We are a hobby brand that sells parts for small model aircraft and desktop robots, and we have them made under contract. Our customers need a digital micro servo of the 9 g class: a small rotary actuator that turns a control horn to the angle a receiver asks for and holds it there. They fly outdoors in damp air, though not in rain, and they often stall a servo by jamming a control surface. They press horns on with a thumb. Loads are intermittent.

The servo has to drop into airframes and brackets that are already on the market, take the horns that customers own and plug into their receivers. Those interfaces are fixed. We plan 300,000 a year, and the retail price leaves us about USD 2.50 for each servo, packed, with its lead.

| Need | Target or limit |
|---|---|
| Stall torque at 6 V | 0.185 N m |
| Rated torque, intermittent | 0.06 N m |
| Speed at 6 V, unloaded | 857 deg/s |
| Supply; current at stall | 4.8 to 6 V; at most 1.2 A |
| Command | 1 to 2 ms pulses at 50 Hz, for 60° each way |
| Mechanical travel | at least 75° each way, with end stops that bear a stall |
| Push on the shaft when a horn is fitted | 45 N |
| Mass with lead | at most 11 g |
| Height over the shaft; length over the mounts | at most 32 mm; at most 36 mm |
| Frame | cut-out 23.6 x 12.5 mm; two 2.0 mm holes 28.3 mm apart |
| Horn | 20-tooth spline, 3.9 mm across, at least 3 mm long; 1.5 mm hole for its screw |
| Receiver | three 0.64 mm square pins at 2.54 mm pitch |
| Price | USD 2.50 |

## Design

**A ratio with little choice in it**

The current limit picks the motor. A 6 V brushed motor that draws 1 A at stall gives 1.5 mN m and runs free at 32,000 rpm. Its winding is 6 Ω, and I allow 0.4 Ω for the bridge and lead, so 1.41 mN m is left. With four gear meshes at an assumed 0.9 each, 0.185 N m needs a ratio of 0.185 / (0.00141 x 0.656), about 200. The speed target is 143 rpm, which caps the ratio at 32,000 / 143 = 224 before any friction. I settle on 203:1. For strength I use 0.2 N m, the stall with the full 6 V at the motor.

**Fitting it through the cut-out**

A body of 23.2 x 12 mm leaves 0.2 mm a side in length and 0.25 in width. Laying the motor down would lower the servo, but it then needs a right-angle mesh, which is touchy about position in moulded parts. So the motor stands at one end, the angle sensor stands under the output shaft at the other, and the gears lie in a stack over both. The motor's can is 10 mm across with 8 mm flats. A full round one on the same axis would cut 0.4 mm into the end wall.

The walls are 0.8 mm, which leaves 10.4 mm inside for a widest wheel of 9.92 mm. Walls of 1 mm would leave that wheel 0.04 mm a side.

Three gear stages would save a gear, but each would have to reduce about 5.9:1. On centres of 6.1 mm that wheel has a pitch diameter of 10.4 mm, so its teeth would stand in the walls. Four stages fit: 9:48, 10:38, 10:32 and 8:25. They alternate between two axes. The first and third gears run on a 1 mm pin. The second runs loose on the sensor's 1.2 mm shaft, which saves a second pin.

**Teeth and shafts**

At 0.2 N m the last mesh carries 0.2 / 0.00462 = 43 N along the pitch circle, or 48 N along the line of action. Over a 3.8 mm face and module 0.37, with a form factor of 0.45, that is 68 MPa of bending. The notch at the root and the thin rims raise the peak to an estimated 106 MPa, still to be tested. Glass-filled nylon bears about 110 MPa when damp, so a single stall passes by 4% on an estimate. Repeated stalls aren't shown to pass: fatigue at the roots has to be worked out before release, and may call for a stronger grade.

Brass for the last two gears would resist knocks better. They hold about 0.4 cm³ between them, so brass adds nearly 3 g and breaks the 11 g limit, and cut gears don't suit the price. All four gears are therefore moulded. The first is acetal, because it turns at about 5,400 rpm and I want an unlike partner for both the brass motor pinion and the nylon second gear. The others are PA6-GF30.

The pin sees about 48 x 6.6 x 2.2 / 8.8 = 79 N mm if the last mesh is taken as a point load, which is 800 MPa in a 1 mm pin. It has to be hardened steel.

The output turns in a plain 4.06 mm bore in the top case, on a 4 mm journal. A ball bearing for that journal would not fit the 0.8 mm roof, and it costs more than the bore. The lower end of the output gear is held by the sensor's hardened shaft, which runs in the sensor's own bush.

**Pushing on the horn and hitting the stops**

The sensor must not take the thumb's 45 N. Its shaft floats 0.3 mm each way and also has 0.3 mm over its end in the output gear. The push goes from the output gear to the hub of the second gear (about 19 MPa) and into a saddle on the deck (45 N over 6.4 mm², 7 MPa). The saddle is a horseshoe, because the first wheel sweeps to within 1.2 mm of the output axis and would hit a full ring.

The sensor is a potentiometer with 220° of track. A magnetic encoder would wear less, but it costs more. The stops have to act before the wiper runs out. A curved post under the roof, 130° long, hangs in a groove in the output wheel, and a 50° rib crosses the groove. That leaves 90° each way. A stall presses on the post with 0.2 / 0.0028 = 71 N, and its end faces have R0.4 at the root.

**A case that is also the gear frame**

The case is three mouldings: a cover, a middle piece with the deck, and a top with turret and tabs. The deck and the roof hold both ends of the gear axes, so the material has to keep its place in damp air. If the first mesh opens by 0.08 mm, I estimate its contact ratio drops to 1.02. PA6-GF30 is stiffer than ABS and swells far less than plain nylon. Lips 0.35 mm thick locate the pieces at both seams.

At this volume, moulds pay for themselves. They ask for 0.5° of draft, near-even walls and parting at the seams, stepped up under the tabs. The three compound gears are gated in a ring round the bore, so no weld line crosses a thin pinion rim. Counterbores in the deck and in the first gear's hub clear two of the scars, and the saddle's open middle clears the third.

Four 1 x 18 mm screws go up from the bottom corners through the cover and the middle piece. They reach 3.2 mm into the top case and cut their threads there. Their heads are sunk 0.1 mm into the bottom.

**One board and no loose wires inside**

The controller, a 1.8 A bridge and a 3.3 V regulator sit on one 0.8 mm FR4 board under the motor. Wires to the motor and sensor would mean five more hand-made connections, so the two motor tabs and three sensor legs pass straight through the board. The three-wire lead is soldered under it and leaves through a slot in the cover. A tongue on the middle case closes the slot and squeezes the insulation by 0.2 mm.

**Assembly and service**

The sensor and motor go into the middle case from below, each with a dab of glue. Then come the pin and the first, second, third and output gears from above, with an anvil behind the sensor's shaft while the output gear is pushed on. After greasing, the top case goes on. The board, already with its lead, is soldered from below. Cover, screws and label finish it. With the horn off, taking out the four screws frees the top case for a look and fresh grease. The gears aren't meant to be changed, because the soldered board covers the place where the anvil backs the sensor's shaft.

**Against the brief**

- Stall torque: 0.0015 x 203 x 0.656 x 6 / 6.4 = 0.187 N m, resting on the assumed mesh losses. To be tested. The firmware is to allow it for 1 s at a time.
- Rated torque 0.06 N m: about a third of stall, with tooth stresses at 0.3 of those above. Motor heating is to be tested.
- Speed: 947 deg/s without friction, so friction may take 9%. To be tested.
- Supply and current: 6 V / 6.4 Ω = 0.94 A at stall, under 1.2 A; met. At 4.8 V torque and speed fall by about a fifth.
- Command: the controller's input suits the pulses; the firmware is to be written and tested.
- Travel: 90° each way against 75°; met. The stops under a stall are to be tested, as I estimate 107 MPa at the post's root against about 110. If repeated stalls prove too much, the post must be thicker.
- Horn push: the contact pressures are low, but bending of the 0.8 mm deck is to be tested.
- Mass: 9.45 g against 11 g; met.
- Height 28.7 mm (at most 32) and length 32.3 mm (at most 36); met.
- Frame, horn and receiver: body as above, 2.0 mm holes 28.3 mm apart; 20 teeth, 3.9 mm across and 3.2 mm long, with a 1.5 mm hole; sockets for 0.64 mm pins at 2.54 mm; met.
- Price: not costed; quotes for the whole servo, packed and with its lead, are needed before release. Moulded gears, plain bearings, the potentiometer and the directly soldered board serve it.

The weak spots are my own trades. There is no clutch or current limit, so a hard knock can strip teeth. That stays open: the buyer has to say whether a clutch is needed. A jammed control surface also leaves 0.94² x 6 = 5.3 W in a 3 g motor, enough to burn fingers or start it smoking inside the airframe. So once the drive has stood above 0.42 of full for 1 s with the sensor still, the firmware cuts it to 0.42 until the horn reaches its angle. If the bridge switches fast enough to keep the current steady, that leaves 0.42 x 0.94 = 0.39 A and 0.39² x 6 = 0.9 W at 6 V, and the horn then holds with only 0.187 x 0.42 = 0.079 N m. At 4.8 V it holds with 0.079 x 0.8 = 0.063 N m, just above the rated torque if the mesh losses are as assumed; a cut to a third would leave 0.05. The servo can't be released until this cut-back is written and tested. Running into a stop at full speed would overload both the stop and the teeth, so the firmware must take no target beyond 75° each way, 15° short of the stops; this too is unwritten. I expect about 2° of backlash at the horn; the brief sets no limit, so I must ask if that will do. The seams have lips but no seals, so damp air reaches the board, which needs a protective lacquer that isn't specified yet.

design.py (build123d, millimetres) builds the pieces and their assembly, and ends with product, the parts list, where each made piece names the folder of its shop programs. Its other words: bodies: what moves as one, the first standing still; joins: how the copies of a body hold; joints: a tree, each at 0 in the pose drawn; stops: copies that meet at the end of a range; couples: gears, screws, belts and cables; cables: drawn only; order: each copy with the way it comes from, and how far; show: about six seconds of the product at work; yearly: how many are made in a year; spec: the ratings, loads, sizes and flows of such a product; drives: what moves each axis; tolerances: datums, sizes and fits that matter, by piece.

FILE: design.py
"""Digital micro servo of the 9 g class: three-piece case, four spur stages, potentiometer feedback."""

from collections import namedtuple
from math import acos, asin, atan, cos, degrees, pi, radians, sin, sqrt, tan

from build123d import *


# Case
BODY_L = 23.2
BODY_W = 12
CORNER_R = 0.5
EDGE_R = 0.3
WALL = 0.8  # leaves the widest wheel 0.2 a side
INNER_R = 0.3
DRAFT = 0.5
LEAD_IN = 0.3
COVER_H = 5.5
MIDDLE_H = 10.2
SEAM = COVER_H + MIDDLE_H
LIP_T = 0.35  # the lips that locate the three pieces
LIP_INSET = 0.45  # from the outside
LIP_H = 0.6
LIP_SIDE = 16
LIP_END = 5.4
LIP_TAPER = 5
PLAY = 0.05  # a side, at lips, tongue and pockets
SEAT_PLAY = 0.02  # on the diameter, in the seats that set the gears' centres

# Top case, heights above the upper seam
SHOULDER_H = 5.8
SLOPE_X = -4.7
SLOPE_FALL = 1.1
SLOPE_BLEND_R = 8
TURRET_H = 9.6
TURRET_D = 11.8
LOBE_D = 6.2
NOTCH_R = 0.5
GUSSET_H = 7.5  # the webs that fill the lower half of the notches between the lobes
GUSSET_INSET = 0.04
RING_D = 5.7
RING_H = 0.25
DOME_D = 2
DOME_H = 0.5
DIMPLE_X = 1.9
DIMPLE_D = 1.2
DIMPLE_DEPTH = 0.25
PIP_D = 0.4
PIP_H = 0.15
TAB_SPAN = 32.3
TAB_W = 11
TAB_T = 1.6
TAB_Z = 1.1
TAB_R = 1
TAB_EDGE_R = 0.2
MOUNT_PITCH = 28.3
MOUNT_D = 2
LABEL_X = -8.25
LABEL_L = 5.4
LABEL_W = 9.7
LABEL_R = 0.6
LABEL_T = 0.1
LABEL_MARGIN = 0.15
LABEL_SINK = 0.15
ROOF = TURRET_H - WALL
SLOPE = degrees(atan(SLOPE_FALL / (BODY_L / 2 + SLOPE_X)))

# Case screws and their corners
SCREW_X = 10.4
SCREW_Y = 4.8
SCREW_D = 1
SCREW_PITCH = 0.3
SCREW_L = 18
SCREW_THREAD_L = 5
SCREW_HEAD_D = 2
SCREW_HEAD_H = 0.8
SCREW_HEAD_R = 0.6
SCREW_CROSS = (1.1, 0.3, 0.45)
SCREW_HOLE_D = 1.3  # at the lower seam
PILOT_D = 0.85
PILOT_DEPTH = (3.9, 4.9)  # under the slope and under the flat shoulder
BOSS_R = 1.25
RECESS = 2.3
RECESS_DEPTH = 0.9
RECESS_R = 0.9

# Axes
OUTPUT_X = 5.6
CENTRES = 6.1
PIN_X = OUTPUT_X - CENTRES
MOTOR_CENTRES = 5.7
MOTOR_X = PIN_X - MOTOR_CENTRES
TRAVEL = 90  # each way from neutral to the stops

# Gear train, 203:1, from the motor to the output. Pinions are shifted out and wheels in, by so many modules.
# The moulded teeth are spark-eroded, so their modules follow from the centres.
#   mesh                                              1      2       3       4
#   module                                            0.2    0.254   0.290   0.370
#   contact ratio as drawn                            1.40   1.37    1.29    1.26
#   the same, opened 0.08 by play and tolerance       1.02   1.07    1.07    1.09
#   pinion's rim over its tooth depth                 brass  1.0     0.9     0.8
#   tooth force with 0.2 N m at the output, N         1.6    5.4     17      48
#   bending at the root, pinion / wheel, MPa          20/30  37/60   58/64   69/68
#   peak there, with notch and thin rim, MPa          35/45  50/100  84/99   100/106
# The first gear is acetal (65 MPa), the other three glass-filled nylon (110 MPa when damp). The rated torque gives 0.3 of these stresses.
Stage = namedtuple("Stage", "centres pinion wheel face angle shift pinion_tip wheel_tip")
STAGE_1 = Stage(MOTOR_CENTRES, 9, 48, 0.8, 20, 0.5, 2.38, 9.82)
STAGE_2 = Stage(CENTRES, 10, 38, 1, 20, 0.4, 3.26, 9.92)
STAGE_3 = Stage(CENTRES, 10, 32, 1.8, 25, 0.25, 3.62, 9.7)
STAGE_4 = Stage(CENTRES, 8, 25, 3.8, 25, 0.2, 3.82, 9.8)
BACKLASH = 0.03  # taken off the wheel's teeth; the bores' play adds to it
ROOT_CLEAR = 0.06  # under the mate's tips
ROOT_ROUND = 0.45  # modules
WHEEL_GAP = 0.25  # between wheels that lie over each other
END_PLAY = 0.2
RUNNING = 0.04  # moulded bore over its shaft; the bores are formed on ground core pins
JOURNAL_PLAY = 0.06  # the output's moulded journal in its moulded bore
BUSH_PLAY = 0.02  # inside the motor and the potentiometer
THRUST_H = 0.1  # the hub over a pinion's teeth
THRUST_INSET = 0.05  # from the pinion's roots
DECK_BOSS_H = 0.15
SCAR_D = 1.55  # the counterbore under a gear that clears the scar of its ring gate
SCAR_DEPTH = 0.35
GEAR_1_Z = SEAM + DECK_BOSS_H
GEAR_2_Z = GEAR_1_Z + STAGE_1.face + WHEEL_GAP
GEAR_3_Z = GEAR_2_Z + STAGE_2.face + WHEEL_GAP
OUTPUT_Z = GEAR_3_Z + STAGE_3.face + WHEEL_GAP
SADDLE_R = (1.6, 2.4)  # the deck's thrust seat under the second gear
SADDLE_ANGLE = 230  # open toward the first wheel
PINION_L = 2

# Gear pin
PIN_D = 1
PIN_L = 12
PIN_PRESS = 0.01  # takes out the play; the two blind seats keep the pin in
PIN_Z = 13.1
PIN_ROOM = 0.2  # over its end
PIN_BOSS_D = 2.7
PIN_SEAT_D = 2.4
PIN_SEAT_H = 0.2

# Output shaft: micro servo spline, 20 teeth, 3.9 across
SPLINE_TOP = 28.7
SPLINE_D = 3.9
SPLINE_ROOT_D = 3.6
SPLINE_TEETH = 20
SPLINE_CHAMFER = 0.25
HORN_HOLE_D = 1.5
HORN_HOLE_DEPTH = 4.6
JOURNAL_D = 4
COLLAR_D = 8  # the ring that runs under the roof
GROOVE_D = 7.2  # round the journal, for the top case's stop
GROOVE_DEPTH = 1.2  # leaves two thirds of the teeth's face on the solid wheel
GROOVE_R = 0.15
LUG_ANGLE = 50  # the rib across the groove
STOP_PLAY = 0.1  # to each wall of the groove
STOP_R = 0.4  # at the root of the stop's two end faces

# Motor: flat-sided can of size 1012
MOTOR_D = 10
MOTOR_FLATS = 8
MOTOR_L = 12
MOTOR_CAP_L = 1.4
MOTOR_CAN_T = 0.4
MOTOR_BUSH_D = 3
MOTOR_BUSH_H = 0.8
MOTOR_SHAFT_D = 1
MOTOR_SHAFT_L = 2.9
MOTOR_TAB = (0.9, 0.2)
MOTOR_TAB_L = 1.4
MOTOR_TAB_Y = 3.3
ARMATURE_D = 6.2
ARMATURE_L = 7
ARMATURE_Z = -1
ARMATURE_SLOT = (3.1, 0.6)
COMMUTATOR_D = 2
BRUSH_H = 1
AIR_GAP = 0.2
MOTOR_CORNER_R = 1
MOTOR_Z = SEAM - WALL
RIB_T = 0.9  # at the root
MOTOR_RIB_H = 6
MOTOR_RIB_Y = 1.5

# Potentiometer
POT_D = 9
POT_H = 3.5
POT_BUSH_D = 3
POT_BUSH_H = 0.8
POT_JOURNAL_D = 1.9
POT_SHAFT_D = 1.2
POT_FLAT = 0.95  # across the flat
POT_FLAT_L = 2
POT_SHAFT_IN = 2.8  # into the output gear; it enters round, where it is bent most
POT_FLOAT = 0.3  # each way in its housing, and under the socket's floor, so that the shaft takes no thrust
POT_GRIP = 0.04  # the socket is tight on the flat, so that the wiper follows without play
POT_KEY_D = 1.2
POT_KEY_X = 3.2
POT_WIPER = (6.8, 1)
POT_LUG = (0.6, 0.3)  # three long legs that are soldered into the board
POT_LUG_IN = 0.9
POT_LUG_OUT = 0.6  # through the board
POT_LUG_Y = -3.5  # beside the lead's way
POT_LUG_PITCH = 2

# Control board
BOARD_L = 20.4
BOARD_W = 9.6
BOARD_T = 0.8
BOARD_NOTCH_R = 1.6
BOARD_BOSS_D = 3.2
BOARD_TAB_D = 1.1
BOARD_LUG_D = 0.9
BOARD_GAP = 0.25  # over the cover's ledges, so that the cover shuts on the seam and not on the motor
BOARD_Z = MOTOR_Z - MOTOR_L - BOARD_T
LEAD_PAD_X = 6.6
LEAD_PAD_PITCH = 1.6

# Lead and plug: JR-type servo plug, three sockets for 0.64 square pins at 2.54 pitch
WIRE_D = 1.1
LEAD_GRIP = 0.2  # the tongue squeezes the insulation by this much
LEAD_Z = WALL + WIRE_D / 2
SLOT_W = 3.7
SLOT_TAPER = 3
PLUG_L = 14
PLUG_W = 7.9
PLUG_T = 2.6
PLUG_PITCH = 2.54
PLUG_KEY = 0.6
PLUG_CAVITY = 1.7
PLUG_NOSE = 0.8
PLUG_END = (29.3, 11.2, 3.2)
PLUG_LEAN = 40
PLUG_MOUTH = 1
PLUG_WINDOW = 2
CONTACT_L = 11
CONTACT_BORE = 0.64
LANCE = (1.6, 0.4)

UP = (Align.CENTER, Align.CENTER, Align.MIN)
DOWN = (Align.CENTER, Align.CENTER, Align.MAX)


def level(z):
    return Plane.XY.offset(z)


def corners():
    return GridLocations(2 * SCREW_X, 2 * SCREW_Y, 2, 2)


def rim(part, z):
    """The edges that lie flat at height z."""
    return part.edges().filter_by(lambda e: abs(e.bounding_box().min.Z - z) + abs(e.bounding_box().max.Z - z) < 1e-3)


def circle_at(part, x, y, z, d):
    return rim(part, z).filter_by(GeomType.CIRCLE).filter_by(lambda e: (e.arc_center - Vector(x, y, z)).length + abs(e.radius - d / 2) < 0.03)


def room(height):
    """The drafted inside of a case piece from its seam, less the four screw bosses."""
    with BuildPart() as hollow:
        with BuildSketch():
            Rectangle(BODY_L - 2 * WALL, BODY_W - 2 * WALL)
        extrude(amount=height, taper=DRAFT)
        with corners():
            Cone(BOSS_R, BOSS_R + height * tan(radians(DRAFT)), height, align=UP, mode=Mode.SUBTRACT)
        upright = hollow.edges().filter_by(lambda e: e.bounding_box().size.Z > height / 2)
        fillet(upright.filter_by(lambda e: max(abs(e.center().X) - SCREW_X, abs(e.center().Y) - SCREW_Y) > PLAY), INNER_R + 2 * PLAY)
        fillet(rim(hollow, height), INNER_R)
    return hollow.part


def hanging(outline, plane, depth, taper):
    """Drafted prisms that hang from the plane and narrow downward."""
    prisms = []
    for face in outline.faces():
        with BuildPart() as prism:
            extrude(face, amount=depth, dir=(0, 0, -1))
            draft(prism.faces().filter_by(Axis.Z, reverse=True), Plane.XY, -taper)
        prisms.append(plane.location * prism.part)
    return prisms


def lip_outline(ends, rebate=False):
    """Strips along both side walls and the end walls named (-1, 1): the lips, or the rebates that take them."""
    grow, thick = (PLAY, WALL) if rebate else (0, LIP_T)
    inset = LIP_INSET - grow + thick / 2
    with BuildSketch() as strips:
        with GridLocations(1, BODY_W - 2 * inset, 1, 2):
            Rectangle(LIP_SIDE + 2 * grow, thick)
        with Locations(*[(end * (BODY_L / 2 - inset), 0) for end in ends]):
            Rectangle(thick, LIP_END + 2 * grow)
    return strips.sketch


def turret_outline(inset):
    """The two lobes, blended where they meet."""
    large, small, blend = TURRET_D / 2 - inset, LOBE_D / 2 - inset, NOTCH_R + inset
    along = (CENTRES**2 + (small + blend) ** 2 - (large + blend) ** 2) / (2 * CENTRES)
    pin, shaft, centre = Vector(PIN_X, 0), Vector(OUTPUT_X, 0), Vector(PIN_X + along, sqrt((small + blend) ** 2 - along**2))
    on_small, on_large = (centre + (axis - centre).normalized() * blend for axis in (pin, shaft))
    with BuildSketch() as lobes:
        with BuildLine():
            ThreePointArc(on_small, pin - (small, 0), (on_small.X, -on_small.Y))
            ThreePointArc(on_large, shaft + (large, 0), (on_large.X, -on_large.Y))
            mirror(RadiusArc(on_small, on_large, -blend), about=Plane.XZ)
        make_face()
    return lobes.sketch


def gusset_outline(inset):
    """The field between the two common tangents of the lobes."""
    lean = degrees(asin((TURRET_D - LOBE_D) / 2 / CENTRES))
    small, large = (Vector(x, 0) + Vector(0, d / 2 - GUSSET_INSET - inset).rotate(Axis.Z, lean) for x, d in ((PIN_X, LOBE_D), (OUTPUT_X, TURRET_D)))
    with BuildSketch() as field:
        Polygon((small.X, -small.Y), (large.X, -large.Y), (large.X, large.Y), (small.X, small.Y), align=None)
    return field.sketch


def sector(inner, outer, start, angle):
    with BuildSketch() as wedge:
        with BuildLine():
            a = CenterArc((0, 0), inner, start, angle)
            b = CenterArc((0, 0), outer, start, angle)
            Line(a @ 0, b @ 0)
            Line(a @ 1, b @ 1)
        make_face()
    return wedge.sketch


def slope_plane(sink=0):
    """The sloping shoulder, with its origin under the middle of the label."""
    height = SHOULDER_H - (SLOPE_X - LABEL_X) * tan(radians(SLOPE))
    return Plane(Location((LABEL_X, 0, height), (0, -SLOPE, 0))).offset(-sink)


def slot_width(drop):
    """The lead's slot, so far under the lower seam."""
    return SLOT_W + 2 * (COVER_H - WALL - drop) * tan(radians(SLOT_TAPER))


def root_r(stage, pinion):
    return stage.centres - (stage.wheel_tip if pinion else stage.pinion_tip) / 2 - ROOT_CLEAR


def gear_outline(stage, pinion, facing):
    """Involute teeth with round roots. A pinion has a tooth, a wheel a gap, at the angle facing."""
    teeth, shift, tip, thinner = (stage.pinion, stage.shift, stage.pinion_tip / 2, 0) if pinion else (stage.wheel, -stage.shift, stage.wheel_tip / 2, BACKLASH)
    module, alpha = 2 * stage.centres / (stage.pinion + stage.wheel), radians(stage.angle)
    base, root = module * teeth / 2 * cos(alpha), root_r(stage, pinion)
    throat = root + ROOT_ROUND * module
    foot = max(base, throat)

    def involute(angle):
        return tan(angle) - angle

    def flank(r, middle, side):
        half = (pi / 2 + 2 * shift * tan(alpha) - thinner / module) / teeth + involute(alpha) - involute(acos(min(base / r, 1)))
        return Vector(r, 0).rotate(Axis.Z, middle + side * degrees(half))

    pitch, edges = 360 / teeth, []
    arcs = ((0, 0.1, 0.3), (0.3, 0.6, 1)) if pinion else ((0, 0.4, 1),)
    for k in range(teeth):
        middle = facing + pitch * (k if pinion else k + 0.5)
        for side in (-1, 1):
            edges += [Edge.make_three_point_arc(*[flank(foot + f * (tip - foot), middle, side) for f in arc]) for arc in arcs]
            if foot > throat:
                edges.append(Edge.make_line(flank(throat, middle, side), flank(foot, middle, side)))
        edges.append(Edge.make_three_point_arc(*[flank(tip, middle, side) for side in (-1, 0, 1)]))
        edges.append(Edge.make_three_point_arc(flank(throat, middle, 1), flank(root, middle + pitch / 2, 0), flank(throat, middle + pitch, -1)))
    with BuildSketch() as outline:
        add(Face(Wire(edges)))
    return outline.sketch


def motor_outline(inset):
    with BuildSketch() as can:
        Circle(MOTOR_D / 2 - inset)
        Rectangle(MOTOR_FLATS - 2 * inset, 2 * MOTOR_D, mode=Mode.INTERSECT)
        fillet(can.vertices(), MOTOR_CORNER_R - inset)
    return can.sketch


def flat_outline(across):
    """The D section of the potentiometer's shaft, and of its socket."""
    with BuildSketch() as section:
        Circle(POT_SHAFT_D / 2)
        with Locations((across - POT_SHAFT_D / 2, 0)):
            Rectangle(POT_SHAFT_D, 2 * POT_SHAFT_D, align=(Align.MIN, Align.CENTER), mode=Mode.SUBTRACT)
    return section.sketch


def make_top_case():
    """Gear housing with turret, sloping shoulder and both mounting tabs; z = 0 is the upper seam."""
    turret_foot = SHOULDER_H - 2 * EDGE_R
    ceiling = SHOULDER_H - WALL
    with BuildPart() as case:
        with BuildSketch():
            RectangleRounded(BODY_L, BODY_W, CORNER_R)
        extrude(amount=SHOULDER_H, taper=DRAFT)
        split(bisect_by=slope_plane(), keep=Keep.BOTTOM)
        fillet(rim(case, SHOULDER_H).sort_by(Axis.X)[0], SLOPE_BLEND_R)
        fillet(case.edges().filter_by(lambda e: e.bounding_box().min.Z > SHOULDER_H / 2 and e.length < BODY_L and not (abs(e.center().Y) < 1 and abs(e.center().X) < BODY_L / 2 - 1)), EDGE_R)

        with BuildPart() as turret:
            with BuildSketch(level(turret_foot)):
                add(turret_outline(0))
            extrude(amount=TURRET_H - turret_foot, taper=DRAFT)
            fillet(rim(turret, TURRET_H), EDGE_R)
            for x, d, h in ((OUTPUT_X, RING_D, RING_H), (PIN_X, DOME_D, DOME_H)):
                with Locations((x, 0, TURRET_H)):
                    Cylinder(d / 2, h, align=UP)
                fillet(circle_at(turret, x, 0, TURRET_H + h, d), 0.9 * h)
            with Locations((DIMPLE_X, 0, TURRET_H)):
                Cone(DIMPLE_D / 2 - DIMPLE_DEPTH, DIMPLE_D / 2, DIMPLE_DEPTH, align=DOWN, mode=Mode.SUBTRACT)
            with Locations((DIMPLE_X, 0, TURRET_H - DIMPLE_DEPTH)):
                Cylinder(PIP_D / 2, PIP_H, align=UP)

        with BuildPart() as gussets:
            with BuildSketch(level(turret_foot)):
                add(gusset_outline(0))
            extrude(amount=GUSSET_H - turret_foot, taper=DRAFT)
            fillet(rim(gussets, GUSSET_H), TAB_EDGE_R)

        with BuildPart() as tabs:
            with BuildSketch(level(TAB_Z)):
                RectangleRounded(TAB_SPAN, TAB_W, TAB_R)
            extrude(amount=TAB_T, taper=2 * DRAFT)
            fillet(rim(tabs, TAB_Z + TAB_T), TAB_EDGE_R)
            with Locations(level(TAB_Z)), GridLocations(MOUNT_PITCH, 1, 2, 1):
                Cylinder(MOUNT_D / 2, TAB_T, align=UP, mode=Mode.SUBTRACT)

        with BuildSketch(mode=Mode.PRIVATE) as recess:
            RectangleRounded(LABEL_L + 2 * LABEL_MARGIN, LABEL_W + 2 * LABEL_MARGIN, LABEL_R)
        add(hanging(recess.sketch, slope_plane(), LABEL_SINK, SLOPE + 2 * DRAFT), mode=Mode.SUBTRACT)

        # gear chamber
        with BuildPart(mode=Mode.SUBTRACT):
            add(room(ceiling))
            split(bisect_by=slope_plane(WALL + LABEL_SINK), keep=Keep.BOTTOM)
            with BuildPart() as dome:
                with BuildSketch(level(ceiling - 2 * INNER_R)):
                    add(turret_outline(WALL))
                extrude(amount=ROOF - ceiling + 2 * INNER_R, taper=DRAFT)
                fillet(rim(dome, ROOF), INNER_R)
            with BuildSketch(level(ceiling - 2 * INNER_R)):
                add(gusset_outline(WALL))
            extrude(amount=GUSSET_H - WALL - ceiling + 2 * INNER_R, taper=DRAFT)
            extrude(lip_outline((-1, 1), rebate=True), amount=LIP_H + 2 * PLAY, taper=LIP_TAPER)

        # the stop that reaches into the output gear's groove, pin seat, output bearing and screw pilots
        half = 180 - TRAVEL - LUG_ANGLE / 2
        stop_z = OUTPUT_Z + STAGE_4.face - GROOVE_DEPTH + END_PLAY + STOP_PLAY - SEAM
        with BuildSketch(level(stop_z)):
            with Locations((OUTPUT_X, 0)):
                add(sector(JOURNAL_D / 2 + STOP_PLAY, GROOVE_D / 2 - STOP_PLAY, -half, 2 * half))
        extrude(amount=ROOF - stop_z)
        fillet(rim(case, ROOF).filter_by(GeomType.LINE).filter_by(lambda e: (e.center() - Vector(OUTPUT_X, 0, ROOF)).length < GROOVE_D / 2), STOP_R)
        with Locations((PIN_X, 0, ROOF)):
            Cylinder(PIN_SEAT_D / 2, PIN_SEAT_H, align=DOWN)
        with Locations((PIN_X, 0, PIN_Z + PIN_L - SEAM + PIN_ROOM)):
            Cylinder((PIN_D + SEAT_PLAY) / 2, PIN_L / 2, align=DOWN, mode=Mode.SUBTRACT)
        with Locations((OUTPUT_X, 0, ROOF)):
            Cylinder((JOURNAL_D + JOURNAL_PLAY) / 2, WALL + RING_H, align=UP, mode=Mode.SUBTRACT)
        for x, depth in zip((-SCREW_X, SCREW_X), PILOT_DEPTH):
            with Locations((x, -SCREW_Y, 0), (x, SCREW_Y, 0)):
                Cylinder(PILOT_D / 2, depth, align=UP, mode=Mode.SUBTRACT)
                Cone(SCREW_HOLE_D / 2, PILOT_D / 2, SCREW_PITCH, align=UP, mode=Mode.SUBTRACT)
        chamfer(circle_at(case, PIN_X, 0, ROOF - PIN_SEAT_H, PIN_D), LEAD_IN / 2)
        with Locations((OUTPUT_X, 0, ROOF)):
            Cone(JOURNAL_D / 2 + STOP_PLAY, (JOURNAL_D + JOURNAL_PLAY) / 2, LEAD_IN, align=UP, mode=Mode.SUBTRACT)
    return case.part


def make_middle_case():
    """Motor and sensor housing under the gear deck; z = 0 is the lower seam."""
    deck = MIDDLE_H - WALL
    pin_floor = PIN_Z - COVER_H
    motor_face = MOTOR_FLATS / 2 + PLAY
    tongue_h = COVER_H - WALL - WIRE_D + LEAD_GRIP
    with BuildPart() as case:
        with BuildSketch():
            RectangleRounded(BODY_L, BODY_W, CORNER_R)
        extrude(amount=MIDDLE_H, taper=DRAFT)
        add(room(deck), mode=Mode.SUBTRACT)

        # the motor's pocket: a cross wall and two ribs at its flats
        with BuildSketch(mode=Mode.PRIVATE) as pocket:
            with Locations((MOTOR_X + motor_face, 0)):
                Rectangle(RIB_T, BODY_W - WALL, align=(Align.MIN, Align.CENTER))
            with Locations((MOTOR_X - motor_face, MOTOR_RIB_Y), (MOTOR_X - motor_face, -MOTOR_RIB_Y)):
                Rectangle(RIB_T, RIB_T, align=(Align.MAX, Align.CENTER))
        add(hanging(pocket.sketch, level(deck), MOTOR_RIB_H, DRAFT))

        # the potentiometer's seat: three ribs and the pin's boss
        with BuildSketch(mode=Mode.PRIVATE) as seat:
            with Locations((OUTPUT_X, 0)), PolarLocations(POT_D / 2 + PLAY, 3, start_angle=-90, angular_range=270):
                Rectangle(RIB_T, RIB_T, align=(Align.MIN, Align.CENTER))
        add(hanging(seat.sketch, level(deck), POT_H, DRAFT))
        boss_h = deck - pin_floor + WALL
        with Locations((PIN_X, 0, deck)):
            Cone(PIN_BOSS_D / 2 - boss_h * tan(radians(DRAFT)), PIN_BOSS_D / 2, boss_h, align=DOWN)
        with Locations((PIN_X, 0, MIDDLE_H)):
            Cylinder(PIN_BOSS_D / 2, DECK_BOSS_H, align=UP)

        # the saddle on which the second gear and the output gear stand: it leads a push on the horn into the deck
        with BuildSketch(level(MIDDLE_H)):
            with Locations((OUTPUT_X, 0)):
                add(sector(*SADDLE_R, -SADDLE_ANGLE / 2, SADDLE_ANGLE))
        extrude(amount=GEAR_2_Z - SEAM)

        # lips at both seams
        with BuildSketch(level(MIDDLE_H)):
            add(lip_outline((-1, 1)))
        extrude(amount=LIP_H, taper=LIP_TAPER)
        add(hanging(lip_outline((-1,)), Plane.XY, LIP_H, LIP_TAPER))

        # the tongue that closes the cover's slot and pinches the lead
        for drop in (0, tongue_h):
            with BuildSketch(level(-drop)):
                with Locations((BODY_L / 2 - WALL / 2, 0)):
                    Rectangle(WALL - 2 * drop * tan(radians(DRAFT)), slot_width(drop) - 2 * PLAY)
        loft(ruled=True)

        # seats in the deck and screw holes
        with Locations((PIN_X, 0, pin_floor)):
            Cylinder((PIN_D - PIN_PRESS) / 2, PIN_L, align=UP, mode=Mode.SUBTRACT)
        for x, d in ((MOTOR_X, MOTOR_BUSH_D + SEAT_PLAY), (OUTPUT_X, POT_BUSH_D + SEAT_PLAY), (OUTPUT_X + POT_KEY_X, POT_KEY_D + 2 * PLAY)):
            with Locations((x, 0, deck)):
                Cylinder(d / 2, WALL, align=UP, mode=Mode.SUBTRACT)
            chamfer(circle_at(case, x, 0, deck, d), LEAD_IN)
        with Locations((PIN_X, 0, MIDDLE_H + DECK_BOSS_H)):
            Cylinder(SCAR_D / 2, SCAR_DEPTH, align=DOWN, mode=Mode.SUBTRACT)
        chamfer(circle_at(case, PIN_X, 0, MIDDLE_H + DECK_BOSS_H - SCAR_DEPTH, PIN_D), LEAD_IN / 2)
        with corners():
            Cone(SCREW_HOLE_D / 2, SCREW_HOLE_D / 2 - MIDDLE_H * tan(radians(DRAFT)), MIDDLE_H, align=UP, mode=Mode.SUBTRACT)
    return case.part


def make_bottom_cover():
    """Tray under the board, drawn as it lies in the mould: z = 0 is the lower seam, and +z points to the floor."""
    floor = COVER_H - WALL
    ledge = COVER_H - BOARD_Z + BOARD_GAP
    with BuildPart() as cover:
        with BuildSketch():
            RectangleRounded(BODY_L, BODY_W, CORNER_R)
        extrude(amount=COVER_H, taper=DRAFT)
        fillet(rim(cover, COVER_H), TAB_EDGE_R)
        with BuildSketch(mode=Mode.PRIVATE) as recesses:
            with GridLocations(BODY_L, BODY_W, 2, 2):
                RectangleRounded(2 * RECESS, 2 * RECESS, RECESS_R)
        add(hanging(recesses.sketch, level(COVER_H), RECESS_DEPTH, 2 * DRAFT), mode=Mode.SUBTRACT)

        # the room, with a ledge over each recess and a pad under the motor, which catch the board in a knock
        with BuildPart(mode=Mode.SUBTRACT):
            add(room(floor))
            with BuildSketch(level(ledge)):
                with GridLocations(BODY_L, BODY_W, 2, 2):
                    RectangleRounded(2 * (RECESS + WALL), 2 * (RECESS + WALL), RECESS_R + WALL / 2)
                with Locations((MOTOR_X, 0)):
                    Circle(BOARD_BOSS_D / 2 + LIP_T)
                    Circle(BOARD_BOSS_D / 2 + LIP_T - RIB_T, mode=Mode.SUBTRACT)
            extrude(amount=floor - ledge, mode=Mode.SUBTRACT)
            extrude(lip_outline((-1,), rebate=True), amount=LIP_H + 2 * PLAY, taper=LIP_TAPER)

        # the lead's slot, open to the rim
        with BuildSketch(Plane.YZ.offset(BODY_L / 2)):
            Trapezoid(slot_width(0), floor, 90 - SLOT_TAPER, align=(Align.CENTER, Align.MIN))
        extrude(amount=-2 * WALL, mode=Mode.SUBTRACT)
        with corners():
            Cone(SCREW_HOLE_D / 2, SCREW_HOLE_D / 2 - COVER_H * tan(radians(DRAFT)), COVER_H, align=UP, mode=Mode.SUBTRACT)
    return cover.part


def make_label():
    """Self-adhesive film in the shoulder's recess."""
    with BuildPart() as label:
        with BuildSketch():
            RectangleRounded(LABEL_L, LABEL_W, LABEL_R)
        extrude(amount=LABEL_T)
    return label.part


def compound_gear(driven, driving, height, bore, wheel_meshes, pinion_meshes):
    """The wheel of one stage under the pinion of the next; they mesh at the two angles given."""
    with BuildPart() as gear:
        extrude(gear_outline(driven, False, wheel_meshes), amount=driven.face)
        with BuildSketch(level(driven.face)):
            add(gear_outline(driving, True, pinion_meshes))
        extrude(amount=height - THRUST_H - driven.face)
        Cylinder(root_r(driving, True) - THRUST_INSET, height, align=UP)
        Cylinder(bore / 2, height, align=UP, mode=Mode.SUBTRACT)
    return gear.part


def make_first_gear():
    """The third gear stands on its hub."""
    height = GEAR_3_Z - GEAR_1_Z
    with BuildPart() as gear:
        add(compound_gear(STAGE_1, STAGE_2, height, PIN_D + RUNNING, 180, 0))
        with Locations(level(height)):
            Cylinder(SCAR_D / 2, SCAR_DEPTH, align=DOWN, mode=Mode.SUBTRACT)
    return gear.part


def make_second_gear():
    return compound_gear(STAGE_2, STAGE_3, OUTPUT_Z - GEAR_2_Z, POT_SHAFT_D + RUNNING, 180, 180)


def make_third_gear():
    return compound_gear(STAGE_3, STAGE_4, SEAM + ROOF - PIN_SEAT_H - END_PLAY - GEAR_3_Z, PIN_D + RUNNING, 0, 0)


def spline_outline():
    """Rounded teeth: an arc over each crest and one through each gap."""
    step, mean = 90 / SPLINE_TEETH, (SPLINE_D + SPLINE_ROOT_D) / 2
    wave = [Vector((mean, SPLINE_D, mean, SPLINE_ROOT_D)[k % 4] / 2, 0).rotate(Axis.Z, (k - 1) * step) for k in range(4 * SPLINE_TEETH + 1)]
    with BuildSketch() as outline:
        add(Face(Wire([Edge.make_three_point_arc(*wave[k:k + 3]) for k in range(0, 4 * SPLINE_TEETH, 2)])))
    return outline.sketch


def make_output_gear():
    """Last wheel, stop groove, journal and spline in one piece; z = 0 is the wheel's underside, which stands on the second gear's hub."""
    face = STAGE_4.face
    collar = SEAM + ROOF - END_PLAY - OUTPUT_Z
    journal = SEAM + TURRET_H + RING_H - OUTPUT_Z - PLAY
    top = SPLINE_TOP - OUTPUT_Z
    with BuildPart() as gear:
        with BuildSketch(level(journal)):
            add(spline_outline())
        extrude(amount=top - journal)
        with BuildSketch(Plane.XZ):
            edge = SPLINE_D / 2 - SPLINE_CHAMFER
            Polygon((edge, top), (edge + 1, top - 1), (edge + 1, top), align=None)
        revolve(axis=Axis.Z, mode=Mode.SUBTRACT)

        # wheel, journal, and the groove whose two ends meet the stop
        extrude(gear_outline(STAGE_4, False, 180), amount=face)
        Cylinder(JOURNAL_D / 2, journal, align=UP)
        with BuildPart(mode=Mode.SUBTRACT) as groove:
            with BuildSketch(level(face - GROOVE_DEPTH)):
                add(sector(JOURNAL_D / 2, GROOVE_D / 2, LUG_ANGLE / 2 - 180, 360 - LUG_ANGLE))
            extrude(amount=GROOVE_DEPTH)
            fillet(rim(groove, face - GROOVE_DEPTH), GROOVE_R)

        # the collar is a ring, so that the rib passes under the stop's rounded root
        with BuildSketch(level(face)):
            Circle(COLLAR_D / 2)
            Circle(GROOVE_D / 2, mode=Mode.SUBTRACT)
        extrude(amount=collar - face)

        # the socket, whose floor is clear of the potentiometer's shaft
        extrude(flat_outline(POT_FLAT - POT_GRIP), amount=POT_SHAFT_IN + POT_FLOAT, mode=Mode.SUBTRACT)
        Cylinder(POT_SHAFT_D / 2, POT_SHAFT_IN - POT_FLAT_L + END_PLAY, align=UP, mode=Mode.SUBTRACT)
        chamfer(circle_at(gear, 0, 0, 0, POT_SHAFT_D), LEAD_IN / 2)

        with Locations(level(top)):
            Cylinder(HORN_HOLE_D / 2, HORN_HOLE_DEPTH, align=DOWN, mode=Mode.SUBTRACT)
    return gear.part


def make_motor_pinion():
    """Brass, 9 teeth of module 0.2; the motor comes with it pressed on."""
    with BuildPart() as pinion:
        extrude(gear_outline(STAGE_1, True, 0), amount=PINION_L)
        Cylinder(MOTOR_SHAFT_D / 2, PINION_L, align=UP, mode=Mode.SUBTRACT)
    return pinion.part


def make_gear_pin():
    """Hardened and ground pin with chamfered ends."""
    with BuildPart() as pin:
        Cylinder(PIN_D / 2, PIN_L, align=UP)
        chamfer(pin.edges().filter_by(GeomType.CIRCLE), LEAD_IN / 3)
    return pin.part


def make_case_screw():
    """Pan-head screw for plastics with a cross recess; z = 0 is under the head."""
    with BuildPart() as screw:
        Cylinder(SCREW_HEAD_D / 2, SCREW_HEAD_H, align=UP)
        fillet(rim(screw, SCREW_HEAD_H), SCREW_HEAD_R)
        Cylinder(SCREW_D / 2, SCREW_L, align=DOWN)
        chamfer(rim(screw, -SCREW_L), SCREW_PITCH / 2)
        with Locations(level(SCREW_HEAD_H)), PolarLocations(0, 2, angular_range=180):
            Box(*SCREW_CROSS, align=DOWN, mode=Mode.SUBTRACT)
    return screw.part


def make_motor_can():
    """Steel can with its two magnets and the front bush; z = 0 is the front face."""
    length = MOTOR_L - MOTOR_CAP_L
    with BuildPart() as can:
        extrude(motor_outline(0), amount=-length)
        fillet(rim(can, 0), MOTOR_CAN_T)
        with BuildSketch(level(-MOTOR_CAN_T)):
            add(motor_outline(MOTOR_CAN_T))
        extrude(amount=-length, mode=Mode.SUBTRACT)
        with BuildSketch(level(ARMATURE_Z)):
            for start in (45, 225):
                add(sector(ARMATURE_D / 2 + AIR_GAP, MOTOR_D / 2 - MOTOR_CAN_T / 2, start, 90))
        extrude(amount=-ARMATURE_L)
        Cylinder(MOTOR_BUSH_D / 2, MOTOR_BUSH_H, align=UP)
        Cylinder((MOTOR_SHAFT_D + BUSH_PLAY) / 2, 4 * MOTOR_BUSH_H, mode=Mode.SUBTRACT)
    return can.part


def make_motor_brush_cap():
    """End cap with the rear bush; z = 0 is the motor's rear face."""
    with BuildPart() as cap:
        extrude(motor_outline(0), amount=MOTOR_CAP_L)
        Cylinder(MOTOR_BUSH_D / 2, BOARD_T, align=DOWN)
        with GridLocations(1, 2 * MOTOR_TAB_Y, 1, 2):
            Box(*MOTOR_TAB, MOTOR_CAP_L, align=UP, mode=Mode.SUBTRACT)
        Cylinder((MOTOR_SHAFT_D + BUSH_PLAY) / 2, MOTOR_CAP_L, align=UP, mode=Mode.SUBTRACT)
    return cap.part


def make_motor_terminal():
    """Solder tab through the cap, with the brush leaf that reaches to the commutator; z = 0 is the motor's rear face."""
    with BuildPart() as terminal:
        with Locations(level(-MOTOR_TAB_L)):
            Box(*MOTOR_TAB, MOTOR_TAB_L + MOTOR_CAP_L + BRUSH_H, align=UP)
        with Locations(level(MOTOR_CAP_L + BRUSH_H)):
            Box(MOTOR_TAB[0], MOTOR_TAB_Y - COMMUTATOR_D / 2, MOTOR_TAB[1], align=(Align.CENTER, Align.MAX, Align.MAX))
    return terminal.part


def make_motor_rotor():
    """Shaft, three-pole armature and commutator; z = 0 is the motor's front face."""
    with BuildPart() as rotor:
        with BuildSketch(level(ARMATURE_Z)):
            Circle(ARMATURE_D / 2)
            with PolarLocations(ARMATURE_D / 2, 3):
                Rectangle(*ARMATURE_SLOT, mode=Mode.SUBTRACT)
        extrude(amount=-ARMATURE_L)
        with Locations(level(-MOTOR_CAN_T - PLAY)):
            Cylinder(COMMUTATOR_D / 2, MOTOR_L - MOTOR_CAP_L - MOTOR_CAN_T - 2 * PLAY, align=DOWN)
        with Locations(level(MOTOR_SHAFT_L)):
            Cylinder(MOTOR_SHAFT_D / 2, MOTOR_SHAFT_L + MOTOR_L - END_PLAY, align=DOWN)
        chamfer(rim(rotor, MOTOR_SHAFT_L), LEAD_IN / 2)
    return rotor.part


def make_potentiometer_body():
    """Round housing with bush and key; z = 0 is the face under the deck."""
    with BuildPart() as pot:
        Cylinder(POT_D / 2, POT_H, align=DOWN)
        chamfer(rim(pot, 0), LEAD_IN)
        Cylinder(POT_BUSH_D / 2, POT_BUSH_H, align=UP)
        with Locations((POT_KEY_X, 0, 0)):
            Cylinder(POT_KEY_D / 2, POT_BUSH_H, align=UP)
        with Locations((0, POT_LUG_Y, -POT_H)), GridLocations(POT_LUG_PITCH, 1, 3, 1):
            Box(*POT_LUG, POT_LUG_IN, align=UP, mode=Mode.SUBTRACT)
        with Locations(level(-POT_H / 2)):
            Cylinder(POT_WIPER[0] / 2 + END_PLAY, POT_WIPER[1] + 2 * POT_FLOAT, mode=Mode.SUBTRACT)
        with Locations(level(-POT_H)):
            Cylinder((POT_JOURNAL_D + BUSH_PLAY) / 2, POT_H + POT_BUSH_H, align=UP, mode=Mode.SUBTRACT)
    return pot.part


def make_potentiometer_lug():
    """Straight leg with a tapered tip; z = 0 is the housing's underside."""
    length = MOTOR_Z - POT_H - BOARD_Z + POT_LUG_OUT
    with BuildPart() as lug:
        with Locations(level(POT_LUG_IN)):
            Box(*POT_LUG, POT_LUG_IN + length, align=DOWN)
        chamfer(rim(lug, -length).filter_by(Axis.Y), 2 * LEAD_IN / 3)
    return lug.part


def make_potentiometer_shaft():
    """Wiper disc and stepped shaft, on which the second gear runs, with a flat for the output gear."""
    end = OUTPUT_Z + POT_SHAFT_IN - MOTOR_Z
    with BuildPart() as shaft:
        with Locations(level(-POT_H / 2)):
            Cylinder(POT_WIPER[0] / 2, POT_WIPER[1])
        with Locations(level(-POT_H)):
            Cylinder(POT_JOURNAL_D / 2, POT_H + POT_BUSH_H, align=UP)
        Cylinder(POT_SHAFT_D / 2, end - POT_FLAT_L, align=UP)
        with BuildSketch(level(end - POT_FLAT_L)):
            add(flat_outline(POT_FLAT))
        extrude(amount=POT_FLAT_L)
        chamfer(rim(shaft, end), LEAD_IN / 2)
    return shaft.part


def make_control_board():
    """The bare board, notched round the screw bosses; the motor's rear boss and tabs and the potentiometer's legs pass through it."""
    with BuildPart() as board:
        with BuildSketch():
            Rectangle(BOARD_L, BOARD_W)
            with corners():
                Circle(BOARD_NOTCH_R, mode=Mode.SUBTRACT)
            with Locations((MOTOR_X, 0)):
                Circle(BOARD_BOSS_D / 2, mode=Mode.SUBTRACT)
                with GridLocations(1, 2 * MOTOR_TAB_Y, 1, 2):
                    Circle(BOARD_TAB_D / 2, mode=Mode.SUBTRACT)
            with Locations((OUTPUT_X, POT_LUG_Y)), GridLocations(POT_LUG_PITCH, 1, 3, 1):
                Circle(BOARD_LUG_D / 2, mode=Mode.SUBTRACT)
        extrude(amount=BOARD_T)
    return board.part


def make_plug_housing():
    """JR-type housing; its mouth is at x = 0, and the two bevelled edges key it."""
    with BuildPart() as plug:
        Box(PLUG_L, PLUG_W, PLUG_T, align=(Align.MAX, Align.CENTER, Align.CENTER))
        chamfer(plug.edges().filter_by(Axis.X).group_by(Axis.Z)[0], PLUG_KEY)
        fillet(plug.edges().filter_by(Axis.X).group_by(Axis.Z)[-1], TAB_EDGE_R)
        # cavities, pin holes and latch windows
        with GridLocations(1, PLUG_PITCH, 1, 3):
            with Locations((-PLUG_NOSE, 0, 0)):
                Box(PLUG_L, PLUG_CAVITY, PLUG_CAVITY, align=(Align.MAX, Align.CENTER, Align.CENTER), mode=Mode.SUBTRACT)
            Box(PLUG_L, PLUG_MOUTH, PLUG_MOUTH, mode=Mode.SUBTRACT)
            with Locations((-PLUG_L / 2, 0, 0)):
                Box(PLUG_WINDOW, PLUG_CAVITY, PLUG_T, align=DOWN, mode=Mode.SUBTRACT)
    return plug.part


def make_plug_contact():
    """Crimped socket with the lance that latches it in its window."""
    side = PLUG_CAVITY - 2 * PLAY
    with BuildPart() as contact:
        Box(CONTACT_L, side, side, align=(Align.MAX, Align.CENTER, Align.CENTER))
        Box(CONTACT_L, CONTACT_BORE, CONTACT_BORE, mode=Mode.SUBTRACT)
        with Locations((-CONTACT_L, 0, 0)):
            Cylinder(WIRE_D / 2 + PLAY, CONTACT_L / 2, rotation=(0, 90, 0), mode=Mode.SUBTRACT)
        with BuildSketch(Plane.XZ):
            back = PLUG_NOSE - (PLUG_L + PLUG_WINDOW) / 2
            Polygon((back, -side / 2), (back, -side / 2 - LANCE[1]), (back + LANCE[0], -side / 2), align=None)
        extrude(amount=side / 4, both=True)
    return contact.part


PLUG_PLACE = Location(PLUG_END, (PLUG_LEAN, 0, 0))
LABEL_PLACE = Pos(0, 0, SEAM) * slope_plane(LABEL_SINK).location

# The lead's way from the slot to the plug, folded in two hanks: the red wire's place, and the way across to the orange one
FLAT, ON_EDGE = (0, 1, 0), (0, 0, -1)
LEANING = (0, -cos(radians(PLUG_LEAN)), -sin(radians(PLUG_LEAN)))
LEAD_WAY = [
    ((BODY_L / 2 + 1, 0, LEAD_Z), FLAT),
    ((15.7, 0.0, 2.3), FLAT),
    ((17.4, 0.7, 4.6), (0.3, 0.9, -0.3)),
    ((16.8, 3.4, 6.0), (0.5, 0.2, -0.8)),
    ((14.2, 6.1, 5.7), ON_EDGE),
    ((10.6, 8.1, 5.8), ON_EDGE),
    ((2.0, 13.4, 6.1), ON_EDGE),
    ((-7.6, 19.6, 5.7), ON_EDGE),
    ((-11.6, 22.3, 4.9), ON_EDGE),
    ((-12.4, 24.9, 3.6), ON_EDGE),
    ((-9.9, 25.2, 2.6), ON_EDGE),
    ((-5.5, 22.2, 3.3), ON_EDGE),
    ((4.0, 15.0, 6.3), ON_EDGE),
    ((13.5, 7.6, 8.9), ON_EDGE),
    ((18.2, 2.8, 9.4), ON_EDGE),
    ((20.7, 1.6, 8.8), ON_EDGE),
    ((22.1, 3.1, 7.2), ON_EDGE),
    ((20.1, 5.4, 5.5), ON_EDGE),
    ((15.0, 8.8, 6.2), ON_EDGE),
    ((5.2, 16.5, 5.7), ON_EDGE),
    ((-4.4, 23.5, 3.0), ON_EDGE),
    ((-7.9, 26.0, 2.4), ON_EDGE),
    ((-8.9, 28.1, 1.8), ON_EDGE),
    ((-6.6, 28.3, 2.1), ON_EDGE),
    ((-3.1, 26.0, 2.7), ON_EDGE),
    ((4.4, 19.8, 2.4), ON_EDGE),
    ((8.8, 14.0, 2.5), (0, -0.4, -0.9)),
    ((12.2, 11.5, 3.1), LEANING),
]


def lead_wire(k, finish):
    """One wire of the ribbon (-1 brown, 0 red, 1 orange), from its pad under the board to its contact."""
    along = Vector(1, 0, 0)
    points = [Vector(p) for p, _ in LEAD_WAY]
    legs = [b - a for a, b in zip(points, points[1:])]
    headings = [along, *[(a / a.length**2 + b / b.length**2).normalized() for a, b in zip(legs, legs[1:])], along]
    way = [(Vector(LEAD_PAD_X, k * LEAD_PAD_PITCH, LEAD_Z), along), (Vector(BODY_L / 2 - WALL, k * WIRE_D, LEAD_Z), along)]
    for (point, across), heading in zip(LEAD_WAY, headings):
        way.append((Vector(point) + heading.cross(Vector(across)).cross(heading).normalized() * (k * WIRE_D), heading))
    way += [((PLUG_PLACE * Pos(x, -k * PLUG_PITCH, 0)).position, along) for x in (-PLUG_L, 1 - PLUG_NOSE - CONTACT_L)]
    return {"d": WIRE_D, "finish": finish, "through": [["case", list(p), list(d)] for p, d in way]}

if __name__ == "__main__":
    case_screw, plug_contact, terminal, lug = make_case_screw(), make_plug_contact(), make_motor_terminal(), make_potentiometer_lug()
    assembly = Compound(children=[
        Location((0, 0, COVER_H)) * make_middle_case(),  # Middle case-1
        Location((0, 0, SEAM)) * make_top_case(),  # Top case-1
        Location((0, 0, COVER_H), (180, 0, 0)) * make_bottom_cover(),  # Bottom cover-1
        LABEL_PLACE * make_label(),  # Label-1
        Location((OUTPUT_X, 0, OUTPUT_Z)) * make_output_gear(),  # Output gear-1
        Location((PIN_X, 0, GEAR_3_Z)) * make_third_gear(),  # Third gear-1
        Location((OUTPUT_X, 0, GEAR_2_Z)) * make_second_gear(),  # Second gear-1
        Location((PIN_X, 0, GEAR_1_Z)) * make_first_gear(),  # First gear-1
        Location((PIN_X, 0, PIN_Z)) * make_gear_pin(),  # Gear pin-1
        Location((MOTOR_X, 0, MOTOR_Z + MOTOR_SHAFT_L - PINION_L)) * make_motor_pinion(),  # Motor pinion-1
        Location((MOTOR_X, 0, MOTOR_Z)) * make_motor_can(),  # Motor can-1
        Location((MOTOR_X, 0, MOTOR_Z - MOTOR_L)) * make_motor_brush_cap(),  # Motor brush cap-1
        *[Location((MOTOR_X, 0, MOTOR_Z - MOTOR_L), (0, 0, turn)) * Pos(0, MOTOR_TAB_Y, 0) * terminal for turn in (0, 180)],  # Motor terminal
        Location((MOTOR_X, 0, MOTOR_Z)) * make_motor_rotor(),  # Motor rotor-1
        Location((OUTPUT_X, 0, MOTOR_Z)) * make_potentiometer_body(),  # Potentiometer body-1
        *[Location((OUTPUT_X + k * POT_LUG_PITCH, POT_LUG_Y, MOTOR_Z - POT_H)) * lug for k in (-1, 0, 1)],  # Potentiometer lug
        Location((OUTPUT_X, 0, MOTOR_Z)) * make_potentiometer_shaft(),  # Potentiometer shaft-1
        Location((0, 0, BOARD_Z)) * make_control_board(),  # Control board-1
        *[Location((x, y, RECESS_DEPTH), (180, 0, 0)) * case_screw for x in (-SCREW_X, SCREW_X) for y in (-SCREW_Y, SCREW_Y)],  # Case screw
        PLUG_PLACE * make_plug_housing(),  # Plug housing-1
        *[PLUG_PLACE * Pos(-PLUG_NOSE, k * PLUG_PITCH, 0) * plug_contact for k in (-1, 0, 1)],  # Plug contact
    ])

MOTOR = "brushed DC motor 1012, iron core, 6 V, 32000 rpm, 1.5 mN m and 1 A at stall, with brass pinion 9 teeth module 0.2"
POTENTIOMETER = "servo potentiometer 9 mm, 5k linear, 220 deg, floating hardened D shaft 1.2, long board legs"
PLUG = "servo lead plug, JR type, 3 crimp sockets at 2.54 mm, 6 V 3 A"
SCREWS = [f"Case screw-{k}" for k in range(1, 5)]
TERMINALS = [f"Motor terminal-{k}" for k in range(1, 3)]
LUGS = [f"Potentiometer lug-{k}" for k in range(1, 4)]
CONTACTS = [f"Plug contact-{k}" for k in range(1, 4)]
CASE_MATERIAL = "PA6-GF30"  # the case is the gears' frame: glass keeps its thin walls stiff and its seats in place in damp air
GEAR_MATERIAL = "PA6-GF30"
FAST_GEAR_MATERIAL = "acetal (POM)"  # an unlike partner in both fast meshes
CASE_FINISH = "#242427 plastic"
BORE_BAND = [-0.03, 0.045]  # with these bands no bore is tight on its shaft
JOURNAL_BAND = [-0.045, 0.03]
SEAT_POSITION = 0.1


def spindle(name, x):
    return {"name": name, "type": "hinge", "on": "case", "moves": name, "at": [x, 0, GEAR_3_Z], "axis": [0, 0, 1]}


def mesh(follows, drive, stage, between):
    return {"follows": follows, "drive": drive, "ratio": -stage.wheel / stage.pinion, "between": between}


product = {
    "name": "Digital micro servo, 9 g, plastic gears",
    "yearly": 300000,
    "pieces": {
        "Top case": {"folder": "top_case", "material": CASE_MATERIAL, "finish": CASE_FINISH},
        "Middle case": {"folder": "middle_case", "material": CASE_MATERIAL, "finish": CASE_FINISH},
        "Bottom cover": {"folder": "bottom_cover", "material": CASE_MATERIAL, "finish": CASE_FINISH},
        "Label": {"folder": "label", "material": "PET", "finish": "#38383b plastic"},
        "Output gear": {"folder": "output_gear", "material": GEAR_MATERIAL, "finish": "white plastic"},
        "Third gear": {"folder": "third_gear", "material": GEAR_MATERIAL, "finish": "white plastic"},
        "Second gear": {"folder": "second_gear", "material": GEAR_MATERIAL, "finish": "white plastic"},
        "First gear": {"folder": "first_gear", "material": FAST_GEAR_MATERIAL, "finish": "white plastic"},
        "Control board": {"folder": "control_board", "material": "FR4", "finish": "green plastic"},
        "Gear pin": {"bought": "hardened ground dowel pin 1 x 12", "material": "bearing steel 100Cr6", "finish": "steel", "grams": 0.07},
        "Case screw": {"bought": "pan-head tapping screw for plastics 1 x 18, cross recess, nickel plated", "material": "steel", "finish": "nickel", "grams": 0.12,
                       "threads": [{"male": True, "d": SCREW_D, "pitch": -SCREW_PITCH, "from": [0, 0, -SCREW_L], "to": [0, 0, SCREW_THREAD_L - SCREW_L]}]},
        "Motor can": {"bought": MOTOR, "material": "steel", "finish": "zinc steel", "grams": 2.0},
        "Motor brush cap": {"bought": MOTOR, "material": "PA6-GF30", "finish": "black plastic", "grams": 0.2},
        "Motor terminal": {"bought": MOTOR, "material": "phosphor bronze", "finish": "brass", "grams": 0.01},
        "Motor rotor": {"bought": MOTOR, "material": "steel", "finish": "copper", "grams": 0.9},
        "Motor pinion": {"bought": MOTOR, "material": "brass C360", "finish": "brass", "grams": 0.04},
        "Potentiometer body": {"bought": POTENTIOMETER, "material": "PBT-GF30", "finish": "black plastic", "grams": 0.35},
        "Potentiometer lug": {"bought": POTENTIOMETER, "material": "brass C260", "finish": "tin", "grams": 0.016},
        "Potentiometer shaft": {"bought": POTENTIOMETER, "material": "stainless steel 420", "finish": "steel", "grams": 0.2},
        "Plug housing": {"bought": PLUG, "material": "PBT-GF30", "finish": CASE_FINISH, "grams": 0.2},
        "Plug contact": {"bought": PLUG, "material": "phosphor bronze", "finish": "brass", "grams": 0.05},
    },
    "bodies": {
        "case": ["Middle case-1"],
        "output": ["Output gear-1", "Potentiometer shaft-1"],
        "third gear": ["Third gear-1"],
        "second gear": ["Second gear-1"],
        "first gear": ["First gear-1"],
        "rotor": ["Motor rotor-1", "Motor pinion-1"],
    },
    # The output gear needs no join: it is keyed by the flat and shut in between the second gear and the top case.
    # Motor and potentiometer have a dab of glue and are soldered into the board, which the cover backs; the label has its own adhesive.
    "joins": [
        ["Gear pin-1", "Middle case-1", "press"],
        ["Potentiometer body-1", "Middle case-1", "glue"],
        ["Motor can-1", "Middle case-1", "glue"],
        *[["Control board-1", terminal, "solder"] for terminal in TERMINALS + LUGS],
        ["Label-1", "Top case-1", "glue"],
    ],
    "joints": [
        {**spindle("output", OUTPUT_X), "range": [-TRAVEL, TRAVEL]},  # stop to stop; pulses of 1 to 2 ms ask for 60 each way
        spindle("third gear", PIN_X),
        spindle("second gear", OUTPUT_X),  # it runs on the potentiometer's shaft, which turns with the output, and not in the case
        spindle("first gear", PIN_X),
        spindle("rotor", MOTOR_X),
    ],
    "stops": [{"joint": "output", "at": at, "between": ["Output gear-1", "Top case-1"]} for at in (-TRAVEL, TRAVEL)],
    "couples": [
        mesh("third gear", "output", STAGE_4, ["Third gear-1", "Output gear-1"]),
        mesh("second gear", "third gear", STAGE_3, ["Second gear-1", "Third gear-1"]),
        mesh("first gear", "second gear", STAGE_2, ["First gear-1", "Second gear-1"]),
        mesh("rotor", "first gear", STAGE_1, ["Motor pinion-1", "First gear-1"]),
    ],
    # At 6 V and 0.9 a mesh the motor gives 0.2 N m, or 0.187 behind the bridge and the lead, and 950 deg/s without friction.
    # Rated is a third of stall, for intermittent duty.
    "drives": [{"joint": "output", "by": ["Motor can-1", "Motor rotor-1"], "rated": 0.06, "peak": 0.185, "speed": 857, "brake": False}],
    # Supply rail: 4.8 to 6 V, 1 A, from the receiver by the red wire and back by the brown one, to the bridge U2 and the regulator U3.
    # Logic rail: 3.3 V, 10 mA, from U3 to the controller U1, the bridge's logic and the potentiometer.
    # Motor: 1 A at stall, driven by U2 (1.8 A); its two tabs are soldered into the board.
    # Potentiometer: its three legs are soldered into the board; the wiper goes to an analogue input of U1.
    # Command pulse: the orange wire, through a divider to an input of U1. There is no brake and no stop button.
    # U1 runs the position loop; its firmware is not part of this design.
    "cables": [
        lead_wire(-1, "#6b3a36 plastic"),
        lead_wire(0, "#e8202a plastic"),
        lead_wire(1, "#f59a14 plastic"),
    ],
    # The board comes with its lead and plug soldered on. It goes over the five legs of motor and potentiometer, which are soldered from below in one pass.
    # An anvil backs the potentiometer's shaft while the output gear is pushed on, and the teeth are greased before the top case goes on
    "order": [
        {"put": ["Middle case-1"]},
        {"put": ["Potentiometer body-1", "Potentiometer shaft-1", *LUGS], "from": [0, 0, -1], "travel": 24},
        {"put": ["Motor can-1", "Motor brush cap-1", "Motor rotor-1", "Motor pinion-1", *TERMINALS], "from": [0, 0, -1], "travel": 18},
        {"put": ["Gear pin-1"], "from": [0, 0, 1], "travel": 12},
        {"put": ["First gear-1"], "from": [0, 0, 1], "travel": 12},
        {"put": ["Second gear-1"], "from": [0, 0, 1], "travel": 12},
        {"put": ["Third gear-1"], "from": [0, 0, 1], "travel": 12},
        {"put": ["Output gear-1"], "from": [0, 0, 1], "travel": 12},
        {"put": ["Top case-1"], "from": [0, 0, 1], "travel": 15},
        {"put": ["Control board-1"], "from": [0, 0, -1], "travel": 5},
        {"put": ["Plug housing-1", *CONTACTS], "from": [1, 0, 0], "travel": 15},
        {"put": ["Bottom cover-1"], "from": [0, 0, -1], "travel": 8},
        {"put": SCREWS, "from": [0, 0, -1], "travel": 20},
        {"put": ["Label-1"], "from": [0, 0, 1], "travel": 8},
    ],
    "show": [
        {"move": {"output": 60}, "seconds": 1},
        {"move": {"output": -60}, "seconds": 1.5},
        {"move": {"output": TRAVEL}, "seconds": 1.5},
        {"move": {"output": -TRAVEL}, "seconds": 1.5},
        {"move": {"output": 0}, "seconds": 1},
    ],
    # Both ends of each shaft are set by the two case pieces, whose moulds hold these places closely.
    # The socket's flat is held within its grip, so that it is never loose.
    "tolerances": {
        "Middle case": {"datums": [[0, SCREW_Y, MIDDLE_H], [PIN_X, 0, MIDDLE_H - WALL]],
                        "features": [{"at": [x, 0, MIDDLE_H - WALL / 3], "position": SEAT_POSITION} for x in (MOTOR_X, OUTPUT_X)]},
        "Top case": {"datums": [[SCREW_X - 1, SCREW_Y, 0], [OUTPUT_X, 0, TURRET_H]],
                     "features": [{"at": [PIN_X, 0, ROOF], "position": SEAT_POSITION}, {"at": [OUTPUT_X, 0, TURRET_H], "size": BORE_BAND}]},
        "Output gear": {"features": [{"at": [POT_FLAT - POT_GRIP - POT_SHAFT_D / 2, 0, POT_SHAFT_IN - POT_FLAT_L / 2], "place": POT_GRIP},
                                     {"at": [JOURNAL_D / 2, 0, SEAM + TURRET_H - OUTPUT_Z], "size": JOURNAL_BAND}]},
        **{gear: {"features": [{"at": [0, 0, 1], "size": BORE_BAND}]} for gear in ("First gear", "Second gear", "Third gear")},
    },
    "spec": {"grams": 9.45, "volts": 6, "watts": 2,
             "loads": [{"joint": "output", "newton_metres": 0.2}, {"on": "Output gear-1", "newtons": 45, "way": [0, 0, -1], "at": [OUTPUT_X, 0, SPLINE_TOP]}]},
}
